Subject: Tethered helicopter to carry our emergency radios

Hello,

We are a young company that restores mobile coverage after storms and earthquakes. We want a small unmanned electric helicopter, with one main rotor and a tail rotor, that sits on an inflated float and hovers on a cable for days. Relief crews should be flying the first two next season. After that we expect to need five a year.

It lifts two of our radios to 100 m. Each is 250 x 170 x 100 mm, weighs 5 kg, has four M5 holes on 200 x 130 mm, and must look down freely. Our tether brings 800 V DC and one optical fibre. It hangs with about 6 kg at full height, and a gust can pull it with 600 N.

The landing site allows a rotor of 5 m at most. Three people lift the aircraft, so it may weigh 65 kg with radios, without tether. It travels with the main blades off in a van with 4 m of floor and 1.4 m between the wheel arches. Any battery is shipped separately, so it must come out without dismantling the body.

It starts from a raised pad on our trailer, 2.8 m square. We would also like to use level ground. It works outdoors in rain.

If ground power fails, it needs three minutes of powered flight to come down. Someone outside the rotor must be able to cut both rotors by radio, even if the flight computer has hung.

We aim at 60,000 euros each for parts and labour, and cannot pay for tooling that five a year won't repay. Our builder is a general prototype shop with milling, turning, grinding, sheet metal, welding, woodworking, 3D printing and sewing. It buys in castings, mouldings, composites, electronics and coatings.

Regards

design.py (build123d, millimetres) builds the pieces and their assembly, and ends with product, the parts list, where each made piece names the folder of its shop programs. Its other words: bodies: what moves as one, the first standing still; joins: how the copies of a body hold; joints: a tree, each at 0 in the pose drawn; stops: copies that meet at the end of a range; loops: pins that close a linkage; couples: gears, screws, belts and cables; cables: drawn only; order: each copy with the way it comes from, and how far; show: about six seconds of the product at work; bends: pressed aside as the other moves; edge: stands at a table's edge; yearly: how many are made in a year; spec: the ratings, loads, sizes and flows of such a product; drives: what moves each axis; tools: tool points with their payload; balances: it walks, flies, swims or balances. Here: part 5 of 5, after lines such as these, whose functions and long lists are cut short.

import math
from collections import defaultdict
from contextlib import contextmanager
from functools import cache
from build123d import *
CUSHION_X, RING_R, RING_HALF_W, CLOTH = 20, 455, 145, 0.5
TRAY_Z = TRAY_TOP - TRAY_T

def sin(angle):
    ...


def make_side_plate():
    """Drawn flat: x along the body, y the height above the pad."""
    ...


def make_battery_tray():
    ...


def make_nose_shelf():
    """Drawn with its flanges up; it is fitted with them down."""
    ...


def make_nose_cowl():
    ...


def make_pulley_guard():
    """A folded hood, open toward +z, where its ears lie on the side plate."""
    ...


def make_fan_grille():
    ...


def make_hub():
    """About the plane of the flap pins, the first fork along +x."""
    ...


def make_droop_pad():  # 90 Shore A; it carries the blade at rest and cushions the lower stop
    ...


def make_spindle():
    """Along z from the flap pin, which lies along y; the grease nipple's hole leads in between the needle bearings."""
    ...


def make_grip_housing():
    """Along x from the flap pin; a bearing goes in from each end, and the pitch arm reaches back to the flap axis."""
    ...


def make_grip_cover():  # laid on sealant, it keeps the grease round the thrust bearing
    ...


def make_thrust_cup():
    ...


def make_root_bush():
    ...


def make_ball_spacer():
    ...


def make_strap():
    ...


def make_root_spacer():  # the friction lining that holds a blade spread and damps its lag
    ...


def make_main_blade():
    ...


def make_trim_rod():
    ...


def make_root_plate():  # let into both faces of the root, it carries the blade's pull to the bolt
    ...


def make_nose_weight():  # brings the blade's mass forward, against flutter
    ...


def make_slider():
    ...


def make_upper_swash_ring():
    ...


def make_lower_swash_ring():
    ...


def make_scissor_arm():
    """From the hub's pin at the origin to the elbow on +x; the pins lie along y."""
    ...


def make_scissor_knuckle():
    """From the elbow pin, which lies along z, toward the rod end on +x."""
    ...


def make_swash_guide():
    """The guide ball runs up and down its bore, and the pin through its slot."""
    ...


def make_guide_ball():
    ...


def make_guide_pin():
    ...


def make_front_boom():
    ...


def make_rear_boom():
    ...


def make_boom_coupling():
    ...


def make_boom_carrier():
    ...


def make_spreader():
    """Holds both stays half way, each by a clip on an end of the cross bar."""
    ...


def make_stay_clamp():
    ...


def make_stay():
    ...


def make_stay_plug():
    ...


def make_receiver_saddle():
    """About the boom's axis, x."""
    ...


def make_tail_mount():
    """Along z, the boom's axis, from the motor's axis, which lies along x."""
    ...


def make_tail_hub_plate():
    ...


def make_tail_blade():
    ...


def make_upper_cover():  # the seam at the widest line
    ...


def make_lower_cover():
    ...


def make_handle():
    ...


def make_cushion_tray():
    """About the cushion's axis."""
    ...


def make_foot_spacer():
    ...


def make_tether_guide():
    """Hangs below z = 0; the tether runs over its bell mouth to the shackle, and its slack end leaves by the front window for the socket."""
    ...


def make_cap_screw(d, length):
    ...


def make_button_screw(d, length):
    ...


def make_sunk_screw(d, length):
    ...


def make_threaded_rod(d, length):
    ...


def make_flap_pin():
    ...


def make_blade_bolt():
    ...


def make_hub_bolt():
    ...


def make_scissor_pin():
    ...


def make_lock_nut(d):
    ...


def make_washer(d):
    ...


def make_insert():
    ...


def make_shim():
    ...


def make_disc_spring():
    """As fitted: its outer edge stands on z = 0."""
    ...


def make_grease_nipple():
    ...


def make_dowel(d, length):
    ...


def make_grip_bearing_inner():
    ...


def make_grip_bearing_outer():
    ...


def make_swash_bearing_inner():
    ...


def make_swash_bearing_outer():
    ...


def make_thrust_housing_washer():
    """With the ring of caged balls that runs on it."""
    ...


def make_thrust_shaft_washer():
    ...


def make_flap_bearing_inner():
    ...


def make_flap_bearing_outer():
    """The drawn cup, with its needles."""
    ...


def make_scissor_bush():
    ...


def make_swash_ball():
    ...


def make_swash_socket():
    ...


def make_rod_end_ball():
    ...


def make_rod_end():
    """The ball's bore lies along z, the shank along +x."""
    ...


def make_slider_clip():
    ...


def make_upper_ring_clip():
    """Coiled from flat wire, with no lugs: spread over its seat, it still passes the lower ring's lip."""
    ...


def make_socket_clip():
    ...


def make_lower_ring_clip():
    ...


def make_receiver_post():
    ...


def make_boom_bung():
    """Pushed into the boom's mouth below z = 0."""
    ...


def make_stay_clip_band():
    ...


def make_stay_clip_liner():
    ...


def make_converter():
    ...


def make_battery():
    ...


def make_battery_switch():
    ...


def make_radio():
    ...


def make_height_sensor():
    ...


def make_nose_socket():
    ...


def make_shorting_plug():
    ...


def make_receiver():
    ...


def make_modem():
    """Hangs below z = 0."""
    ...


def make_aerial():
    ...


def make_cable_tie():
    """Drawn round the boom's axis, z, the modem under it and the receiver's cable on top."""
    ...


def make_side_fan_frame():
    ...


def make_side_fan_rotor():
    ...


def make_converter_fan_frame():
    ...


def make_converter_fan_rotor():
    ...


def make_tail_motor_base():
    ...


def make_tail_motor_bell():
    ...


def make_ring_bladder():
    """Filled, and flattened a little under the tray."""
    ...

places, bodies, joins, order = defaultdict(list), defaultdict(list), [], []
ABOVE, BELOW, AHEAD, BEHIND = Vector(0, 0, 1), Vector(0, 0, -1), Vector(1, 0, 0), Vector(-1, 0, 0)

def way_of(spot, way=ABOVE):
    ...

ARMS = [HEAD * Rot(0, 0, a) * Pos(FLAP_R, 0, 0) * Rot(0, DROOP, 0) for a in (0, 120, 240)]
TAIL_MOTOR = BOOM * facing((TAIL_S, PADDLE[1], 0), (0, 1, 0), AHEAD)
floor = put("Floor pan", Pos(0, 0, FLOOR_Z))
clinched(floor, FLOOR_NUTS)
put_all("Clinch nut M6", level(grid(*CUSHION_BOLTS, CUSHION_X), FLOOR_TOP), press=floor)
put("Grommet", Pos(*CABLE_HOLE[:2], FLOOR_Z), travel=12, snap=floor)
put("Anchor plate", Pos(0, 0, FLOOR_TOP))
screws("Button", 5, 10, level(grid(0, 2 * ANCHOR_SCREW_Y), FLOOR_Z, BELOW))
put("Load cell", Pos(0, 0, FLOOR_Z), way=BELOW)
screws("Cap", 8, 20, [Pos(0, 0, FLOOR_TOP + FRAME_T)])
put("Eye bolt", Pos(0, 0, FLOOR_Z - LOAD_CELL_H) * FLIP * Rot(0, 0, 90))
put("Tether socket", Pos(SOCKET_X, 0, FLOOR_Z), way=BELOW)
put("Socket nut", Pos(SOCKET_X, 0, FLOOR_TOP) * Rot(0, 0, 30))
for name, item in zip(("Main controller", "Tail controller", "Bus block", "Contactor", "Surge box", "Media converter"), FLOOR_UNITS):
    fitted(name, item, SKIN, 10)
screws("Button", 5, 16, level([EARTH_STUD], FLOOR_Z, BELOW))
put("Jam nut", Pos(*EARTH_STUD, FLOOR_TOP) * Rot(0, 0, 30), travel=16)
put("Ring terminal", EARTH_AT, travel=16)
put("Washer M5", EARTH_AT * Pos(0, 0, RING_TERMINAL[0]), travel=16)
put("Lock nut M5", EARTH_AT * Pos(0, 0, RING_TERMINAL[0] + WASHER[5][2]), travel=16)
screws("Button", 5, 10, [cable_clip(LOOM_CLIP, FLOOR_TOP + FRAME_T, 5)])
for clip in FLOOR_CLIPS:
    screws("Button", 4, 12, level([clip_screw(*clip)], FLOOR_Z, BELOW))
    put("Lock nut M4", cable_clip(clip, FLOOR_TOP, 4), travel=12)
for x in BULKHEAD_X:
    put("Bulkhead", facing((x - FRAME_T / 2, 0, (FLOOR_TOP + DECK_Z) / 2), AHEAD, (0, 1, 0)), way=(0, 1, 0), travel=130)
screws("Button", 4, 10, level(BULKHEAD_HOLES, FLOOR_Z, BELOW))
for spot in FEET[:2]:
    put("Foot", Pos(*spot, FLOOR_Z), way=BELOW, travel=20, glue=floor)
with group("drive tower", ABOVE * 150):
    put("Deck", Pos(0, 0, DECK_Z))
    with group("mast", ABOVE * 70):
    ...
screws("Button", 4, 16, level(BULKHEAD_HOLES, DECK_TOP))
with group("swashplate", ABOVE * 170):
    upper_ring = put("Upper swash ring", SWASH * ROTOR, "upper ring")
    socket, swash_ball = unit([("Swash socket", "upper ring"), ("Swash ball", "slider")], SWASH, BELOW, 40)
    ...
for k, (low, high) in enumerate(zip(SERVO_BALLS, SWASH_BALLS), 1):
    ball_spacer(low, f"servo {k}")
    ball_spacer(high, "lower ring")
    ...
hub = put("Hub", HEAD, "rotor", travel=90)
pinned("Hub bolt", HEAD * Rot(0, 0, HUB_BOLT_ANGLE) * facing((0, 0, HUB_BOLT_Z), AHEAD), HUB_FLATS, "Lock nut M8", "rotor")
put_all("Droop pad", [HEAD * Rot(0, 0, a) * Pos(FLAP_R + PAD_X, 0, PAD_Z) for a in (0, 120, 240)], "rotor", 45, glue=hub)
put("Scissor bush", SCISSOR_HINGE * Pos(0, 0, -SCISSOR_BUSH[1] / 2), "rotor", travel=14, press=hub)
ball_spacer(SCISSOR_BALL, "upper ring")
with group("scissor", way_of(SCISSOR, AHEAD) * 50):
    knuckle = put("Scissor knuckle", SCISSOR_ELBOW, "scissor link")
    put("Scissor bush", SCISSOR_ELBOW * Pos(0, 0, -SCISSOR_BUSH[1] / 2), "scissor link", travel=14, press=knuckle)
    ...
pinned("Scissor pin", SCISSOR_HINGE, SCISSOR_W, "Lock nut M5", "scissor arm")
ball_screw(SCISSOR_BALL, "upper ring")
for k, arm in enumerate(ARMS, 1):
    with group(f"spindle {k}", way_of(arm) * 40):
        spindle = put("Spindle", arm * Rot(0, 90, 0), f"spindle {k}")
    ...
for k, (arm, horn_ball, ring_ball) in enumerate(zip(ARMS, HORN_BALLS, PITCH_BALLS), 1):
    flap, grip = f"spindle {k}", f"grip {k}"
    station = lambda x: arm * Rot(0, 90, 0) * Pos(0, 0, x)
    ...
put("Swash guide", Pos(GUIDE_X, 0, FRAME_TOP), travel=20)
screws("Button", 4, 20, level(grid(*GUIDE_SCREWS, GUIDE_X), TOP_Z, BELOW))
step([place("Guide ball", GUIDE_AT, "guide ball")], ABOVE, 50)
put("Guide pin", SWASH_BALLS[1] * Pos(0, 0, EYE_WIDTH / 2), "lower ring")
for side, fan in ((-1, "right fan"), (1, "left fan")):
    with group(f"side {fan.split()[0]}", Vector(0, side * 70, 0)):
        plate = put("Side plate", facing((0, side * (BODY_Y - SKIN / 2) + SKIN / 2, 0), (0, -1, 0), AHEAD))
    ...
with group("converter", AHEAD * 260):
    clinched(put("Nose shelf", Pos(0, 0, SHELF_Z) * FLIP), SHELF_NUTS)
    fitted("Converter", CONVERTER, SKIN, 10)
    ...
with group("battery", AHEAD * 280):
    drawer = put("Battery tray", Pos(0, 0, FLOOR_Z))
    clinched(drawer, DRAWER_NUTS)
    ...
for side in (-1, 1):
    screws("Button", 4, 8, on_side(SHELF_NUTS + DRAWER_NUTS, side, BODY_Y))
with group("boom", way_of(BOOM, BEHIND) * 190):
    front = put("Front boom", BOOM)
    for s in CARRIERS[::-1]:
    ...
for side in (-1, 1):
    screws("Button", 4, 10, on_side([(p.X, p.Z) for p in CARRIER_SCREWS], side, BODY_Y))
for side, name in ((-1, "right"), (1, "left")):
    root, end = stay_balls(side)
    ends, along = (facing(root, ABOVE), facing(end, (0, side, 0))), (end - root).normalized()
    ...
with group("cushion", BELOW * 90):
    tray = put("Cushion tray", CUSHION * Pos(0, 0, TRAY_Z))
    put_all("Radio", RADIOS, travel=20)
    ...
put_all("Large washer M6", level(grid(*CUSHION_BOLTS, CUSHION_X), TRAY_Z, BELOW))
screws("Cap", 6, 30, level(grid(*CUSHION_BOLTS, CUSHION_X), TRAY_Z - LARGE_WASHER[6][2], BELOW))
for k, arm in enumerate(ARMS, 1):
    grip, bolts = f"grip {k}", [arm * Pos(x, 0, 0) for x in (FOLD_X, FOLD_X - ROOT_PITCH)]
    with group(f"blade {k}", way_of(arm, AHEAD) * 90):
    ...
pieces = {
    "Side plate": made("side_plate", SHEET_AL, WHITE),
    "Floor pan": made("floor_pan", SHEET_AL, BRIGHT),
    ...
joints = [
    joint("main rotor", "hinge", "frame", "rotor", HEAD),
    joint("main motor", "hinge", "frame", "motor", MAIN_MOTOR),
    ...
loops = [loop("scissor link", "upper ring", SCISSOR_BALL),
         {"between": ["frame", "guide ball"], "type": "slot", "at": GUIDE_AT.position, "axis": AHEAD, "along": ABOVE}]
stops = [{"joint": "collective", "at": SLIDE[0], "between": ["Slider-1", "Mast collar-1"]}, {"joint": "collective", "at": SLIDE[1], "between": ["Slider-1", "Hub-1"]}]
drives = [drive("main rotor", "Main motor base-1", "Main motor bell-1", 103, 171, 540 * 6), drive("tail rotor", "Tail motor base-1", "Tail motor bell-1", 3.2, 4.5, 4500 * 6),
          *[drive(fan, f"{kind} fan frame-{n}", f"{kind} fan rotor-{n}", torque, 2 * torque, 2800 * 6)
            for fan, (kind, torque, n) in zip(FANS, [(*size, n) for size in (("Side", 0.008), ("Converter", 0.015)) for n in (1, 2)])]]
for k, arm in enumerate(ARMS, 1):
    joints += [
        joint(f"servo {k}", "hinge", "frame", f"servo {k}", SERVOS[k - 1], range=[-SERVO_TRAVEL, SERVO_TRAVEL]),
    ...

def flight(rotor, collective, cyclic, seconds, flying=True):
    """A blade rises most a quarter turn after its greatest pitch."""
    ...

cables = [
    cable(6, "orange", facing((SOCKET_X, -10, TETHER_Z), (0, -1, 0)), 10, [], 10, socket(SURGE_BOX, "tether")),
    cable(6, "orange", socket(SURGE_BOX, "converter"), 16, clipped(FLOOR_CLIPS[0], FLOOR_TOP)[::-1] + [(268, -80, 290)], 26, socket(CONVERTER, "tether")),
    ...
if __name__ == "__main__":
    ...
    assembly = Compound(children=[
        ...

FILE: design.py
        *[at * make_upper_swash_ring() for at in places["Upper swash ring"]],  # Upper swash ring
        *[at * make_swash_socket() for at in places["Swash socket"]],  # Swash socket
        *[at * make_swash_ball() for at in places["Swash ball"]],  # Swash ball
        *[at * make_socket_clip() for at in places["Socket clip"]],  # Socket clip
        *[at * make_slider() for at in places["Slider"]],  # Slider
        *[at * make_slider_clip() for at in places["Slider clip"]],  # Slider clip
        *[at * make_lower_swash_ring() for at in places["Lower swash ring"]],  # Lower swash ring
        *[at * make_swash_bearing_inner() for at in places["Swash bearing inner"]],  # Swash bearing inner
        *[at * make_swash_bearing_outer() for at in places["Swash bearing outer"]],  # Swash bearing outer
        *[at * make_lower_ring_clip() for at in places["Lower ring clip"]],  # Lower ring clip
        *[at * make_upper_ring_clip() for at in places["Upper ring clip"]],  # Upper ring clip
        *[at * make_ball_spacer() for at in places["Ball spacer"]],  # Ball spacer
        *[at * make_threaded_rod(5, 95) for at in places["Threaded rod M5x95"]],  # Threaded rod M5x95
        *[at * make_rod_end() for at in places["Rod end"]],  # Rod end
        *[at * make_rod_end_ball() for at in places["Rod end ball"]],  # Rod end ball
        *[at * make_cap_screw(5, 16) for at in places["Cap screw M5x16"]],  # Cap screw M5x16
        *[at * make_cap_screw(5, 20) for at in places["Cap screw M5x20"]],  # Cap screw M5x20
        *[at * make_hub() for at in places["Hub"]],  # Hub
        *[at * make_hub_bolt() for at in places["Hub bolt"]],  # Hub bolt
        *[at * make_droop_pad() for at in places["Droop pad"]],  # Droop pad
        *[at * make_lock_nut(8) for at in places["Lock nut M8"]],  # Lock nut M8
        *[at * make_scissor_bush() for at in places["Scissor bush"]],  # Scissor bush
        *[at * make_scissor_knuckle() for at in places["Scissor knuckle"]],  # Scissor knuckle
        *[at * make_threaded_rod(5, 20) for at in places["Threaded rod M5x20"]],  # Threaded rod M5x20
        *[at * make_scissor_arm() for at in places["Scissor arm"]],  # Scissor arm
        *[at * make_scissor_pin() for at in places["Scissor pin"]],  # Scissor pin
        *[at * make_spindle() for at in places["Spindle"]],  # Spindle
        *[at * make_flap_bearing_inner() for at in places["Flap bearing inner"]],  # Flap bearing inner
        *[at * make_flap_bearing_outer() for at in places["Flap bearing outer"]],  # Flap bearing outer
        *[at * make_grease_nipple() for at in places["Grease nipple"]],  # Grease nipple
        *[at * make_flap_pin() for at in places["Flap pin"]],  # Flap pin
        *[at * make_lock_nut(10) for at in places["Lock nut M10"]],  # Lock nut M10
        *[at * make_grip_housing() for at in places["Grip housing"]],  # Grip housing
        *[at * make_threaded_rod(5, 50) for at in places["Threaded rod M5x50"]],  # Threaded rod M5x50
        *[at * make_cap_screw(5, 25) for at in places["Cap screw M5x25"]],  # Cap screw M5x25
        *[at * make_grip_bearing_inner() for at in places["Grip bearing inner"]],  # Grip bearing inner
        *[at * make_grip_bearing_outer() for at in places["Grip bearing outer"]],  # Grip bearing outer
        *[at * make_grip_cover() for at in places["Grip cover"]],  # Grip cover
        *[at * make_thrust_cup() for at in places["Thrust cup"]],  # Thrust cup
        *[at * make_thrust_housing_washer() for at in places["Thrust housing washer"]],  # Thrust housing washer
        *[at * make_thrust_shaft_washer() for at in places["Thrust shaft washer"]],  # Thrust shaft washer
        *[at * make_strap() for at in places["Strap"]],  # Strap
        *[at * make_cap_screw(5, 60) for at in places["Cap screw M5x60"]],  # Cap screw M5x60
        *[at * make_swash_guide() for at in places["Swash guide"]],  # Swash guide
        *[at * make_button_screw(4, 20) for at in places["Button screw M4x20"]],  # Button screw M4x20
        *[at * make_guide_ball() for at in places["Guide ball"]],  # Guide ball
        *[at * make_guide_pin() for at in places["Guide pin"]],  # Guide pin
        *[at * make_side_plate() for at in places["Side plate"]],  # Side plate
        *[at * make_pulley_guard() for at in places["Pulley guard"]],  # Pulley guard
        *[at * make_side_fan_frame() for at in places["Side fan frame"]],  # Side fan frame
        *[at * make_side_fan_rotor() for at in places["Side fan rotor"]],  # Side fan rotor
        *[at * make_fan_grille() for at in places["Fan grille"]],  # Fan grille
        *[at * make_button_screw(4, 40) for at in places["Button screw M4x40"]],  # Button screw M4x40
        *[at * make_button_screw(4, 8) for at in places["Button screw M4x8"]],  # Button screw M4x8
        *[at * make_nose_shelf() for at in places["Nose shelf"]],  # Nose shelf
        *[at * make_converter() for at in places["Converter"]],  # Converter
        *[at * make_converter_fan_frame() for at in places["Converter fan frame"]],  # Converter fan frame
        *[at * make_converter_fan_rotor() for at in places["Converter fan rotor"]],  # Converter fan rotor
        *[at * make_button_screw(4, 45) for at in places["Button screw M4x45"]],  # Button screw M4x45
        *[at * make_nose_cowl() for at in places["Nose cowl"]],  # Nose cowl
        *[at * make_battery_tray() for at in places["Battery tray"]],  # Battery tray
        *[at * make_battery() for at in places["Battery"]],  # Battery
        *[at * make_battery_switch() for at in places["Battery switch"]],  # Battery switch
        *[at * make_button_screw(5, 12) for at in places["Button screw M5x12"]],  # Button screw M5x12
        *[at * make_nose_socket() for at in places["Nose socket"]],  # Nose socket
        *[at * make_shorting_plug() for at in places["Shorting plug"]],  # Shorting plug
        *[at * make_front_boom() for at in places["Front boom"]],  # Front boom
        *[at * make_boom_carrier() for at in places["Boom carrier"]],  # Boom carrier
        *[at * make_cap_screw(4, 20) for at in places["Cap screw M4x20"]],  # Cap screw M4x20

        *[at * make_boom_bung() for at in places["Boom bung"]],  # Boom bung
        *[at * make_receiver_saddle() for at in places["Receiver saddle"]],  # Receiver saddle
        *[at * make_insert() for at in places["Insert"]],  # Insert
        *[at * make_receiver_post() for at in places["Receiver post"]],  # Receiver post
        *[at * make_receiver() for at in places["Receiver"]],  # Receiver
        *[at * make_spreader() for at in places["Spreader"]],  # Spreader
        *[at * make_modem() for at in places["Modem"]],  # Modem
        *[at * make_cable_tie() for at in places["Cable tie"]],  # Cable tie
        *[at * make_aerial() for at in places["Aerial"]],  # Aerial
        *[at * make_boom_coupling() for at in places["Boom coupling"]],  # Boom coupling
        *[at * make_rear_boom() for at in places["Rear boom"]],  # Rear boom
        *[at * make_stay_clamp() for at in places["Stay clamp"]],  # Stay clamp
        *[at * make_tail_mount() for at in places["Tail mount"]],  # Tail mount
        *[at * make_tail_motor_base() for at in places["Tail motor base"]],  # Tail motor base
        *[at * make_tail_motor_bell() for at in places["Tail motor bell"]],  # Tail motor bell
        *[at * make_tail_hub_plate() for at in places["Tail hub plate"]],  # Tail hub plate
        *[at * make_tail_blade() for at in places["Tail blade"]],  # Tail blade
        *[at * make_stay() for at in places["Stay"]],  # Stay
        *[at * make_stay_clip_band() for at in places["Stay clip band"]],  # Stay clip band
        *[at * make_stay_clip_liner() for at in places["Stay clip liner"]],  # Stay clip liner
        *[at * make_stay_plug() for at in places["Stay plug"]],  # Stay plug
        *[at * make_cushion_tray() for at in places["Cushion tray"]],  # Cushion tray
        *[at * make_radio() for at in places["Radio"]],  # Radio
        *[at * make_height_sensor() for at in places["Height sensor"]],  # Height sensor
        *[at * make_sunk_screw(5, 16) for at in places["Sunk screw M5x16"]],  # Sunk screw M5x16
        *[at * make_tether_guide() for at in places["Tether guide"]],  # Tether guide
        *[at * make_sunk_screw(5, 25) for at in places["Sunk screw M5x25"]],  # Sunk screw M5x25
        *[at * make_ring_bladder() for at in places["Ring bladder"]],  # Ring bladder
        *[at * make_upper_cover() for at in places["Upper cover"]],  # Upper cover
        *[at * make_lower_cover() for at in places["Lower cover"]],  # Lower cover
        *[at * make_handle() for at in places["Handle"]],  # Handle
        *[at * make_foot_spacer() for at in places["Foot spacer"]],  # Foot spacer
        *[at * make_cap_screw(6, 30) for at in places["Cap screw M6x30"]],  # Cap screw M6x30
        *[at * make_main_blade() for at in places["Main blade"]],  # Main blade
        *[at * make_root_plate() for at in places["Root plate"]],  # Root plate
        *[at * make_dowel(6, 28) for at in places["Dowel 6x28"]],  # Dowel 6x28
        *[at * make_dowel(4, 28) for at in places["Dowel 4x28"]],  # Dowel 4x28
        *[at * make_nose_weight() for at in places["Nose weight"]],  # Nose weight
        *[at * make_trim_rod() for at in places["Trim rod"]],  # Trim rod
        *[at * make_root_bush() for at in places["Root bush"]],  # Root bush
        *[at * make_root_spacer() for at in places["Root spacer"]],  # Root spacer
        *[at * make_shim() for at in places["Shim"]],  # Shim
        *[at * make_blade_bolt() for at in places["Blade bolt"]],  # Blade bolt
        *[at * make_disc_spring() for at in places["Disc spring"]],  # Disc spring
        *[at * make_washer(10) for at in places["Washer M10"]],  # Washer M10
    ])

product = {
    "name": "Everfly tethered helicopter",
    "yearly": 5,
    "pieces": pieces,
    "bodies": bodies,
    "joins": joins,
    "joints": joints,
    "stops": stops,
    "loops": loops,
    "couples": [{"follows": "main motor", "drive": "main rotor", "between": ["Motor pulley-1", "Main pulley-1"], "belt": "Belt-1"}],
    "bends": [[f"Droop pad-{k}", f"Spindle-{k}"] for k in (1, 2, 3)],
    "drives": drives,
    "tools": [{"on": "Cushion tray-1", "at": (CUSHION_X, 0, TRAY_Z), "payload_kg": 10}],  # the two radios
    "balances": True,
    "edge": [-1, 0, 1400],  # the tail rotor reaches below the cushion and hangs over the edge of the pad
    "cables": cables,
    "order": order,
    "show": [flight(90, -12, 0, 1, False), flight(240, 10, 0, 0.9), *[flight(240 + 60 * k, 0, -19 * sin(30 * k), 0.3) for k in range(1, 13)], flight(1080, 0, 0, 0.9, False)],
    "spec": {"grams": 50000, "volts": 50, "loads": [
        {"on": "Eye bolt-1", "newtons": 600, "way": BELOW},  # the tether in a gust
        {"on": "Tail mount-1", "newtons": 94, "way": (0, 1, 0), "at": TAIL_MOTOR.position},  # the tail rotor's full thrust
        {"on": "Blade bolt-1", "newtons": 7300, "way": way_of(ARMS[0], AHEAD)},  # a blade's pull, with overspeed
        {"joint": "main rotor", "newton_metres": 185},
    ]},
}
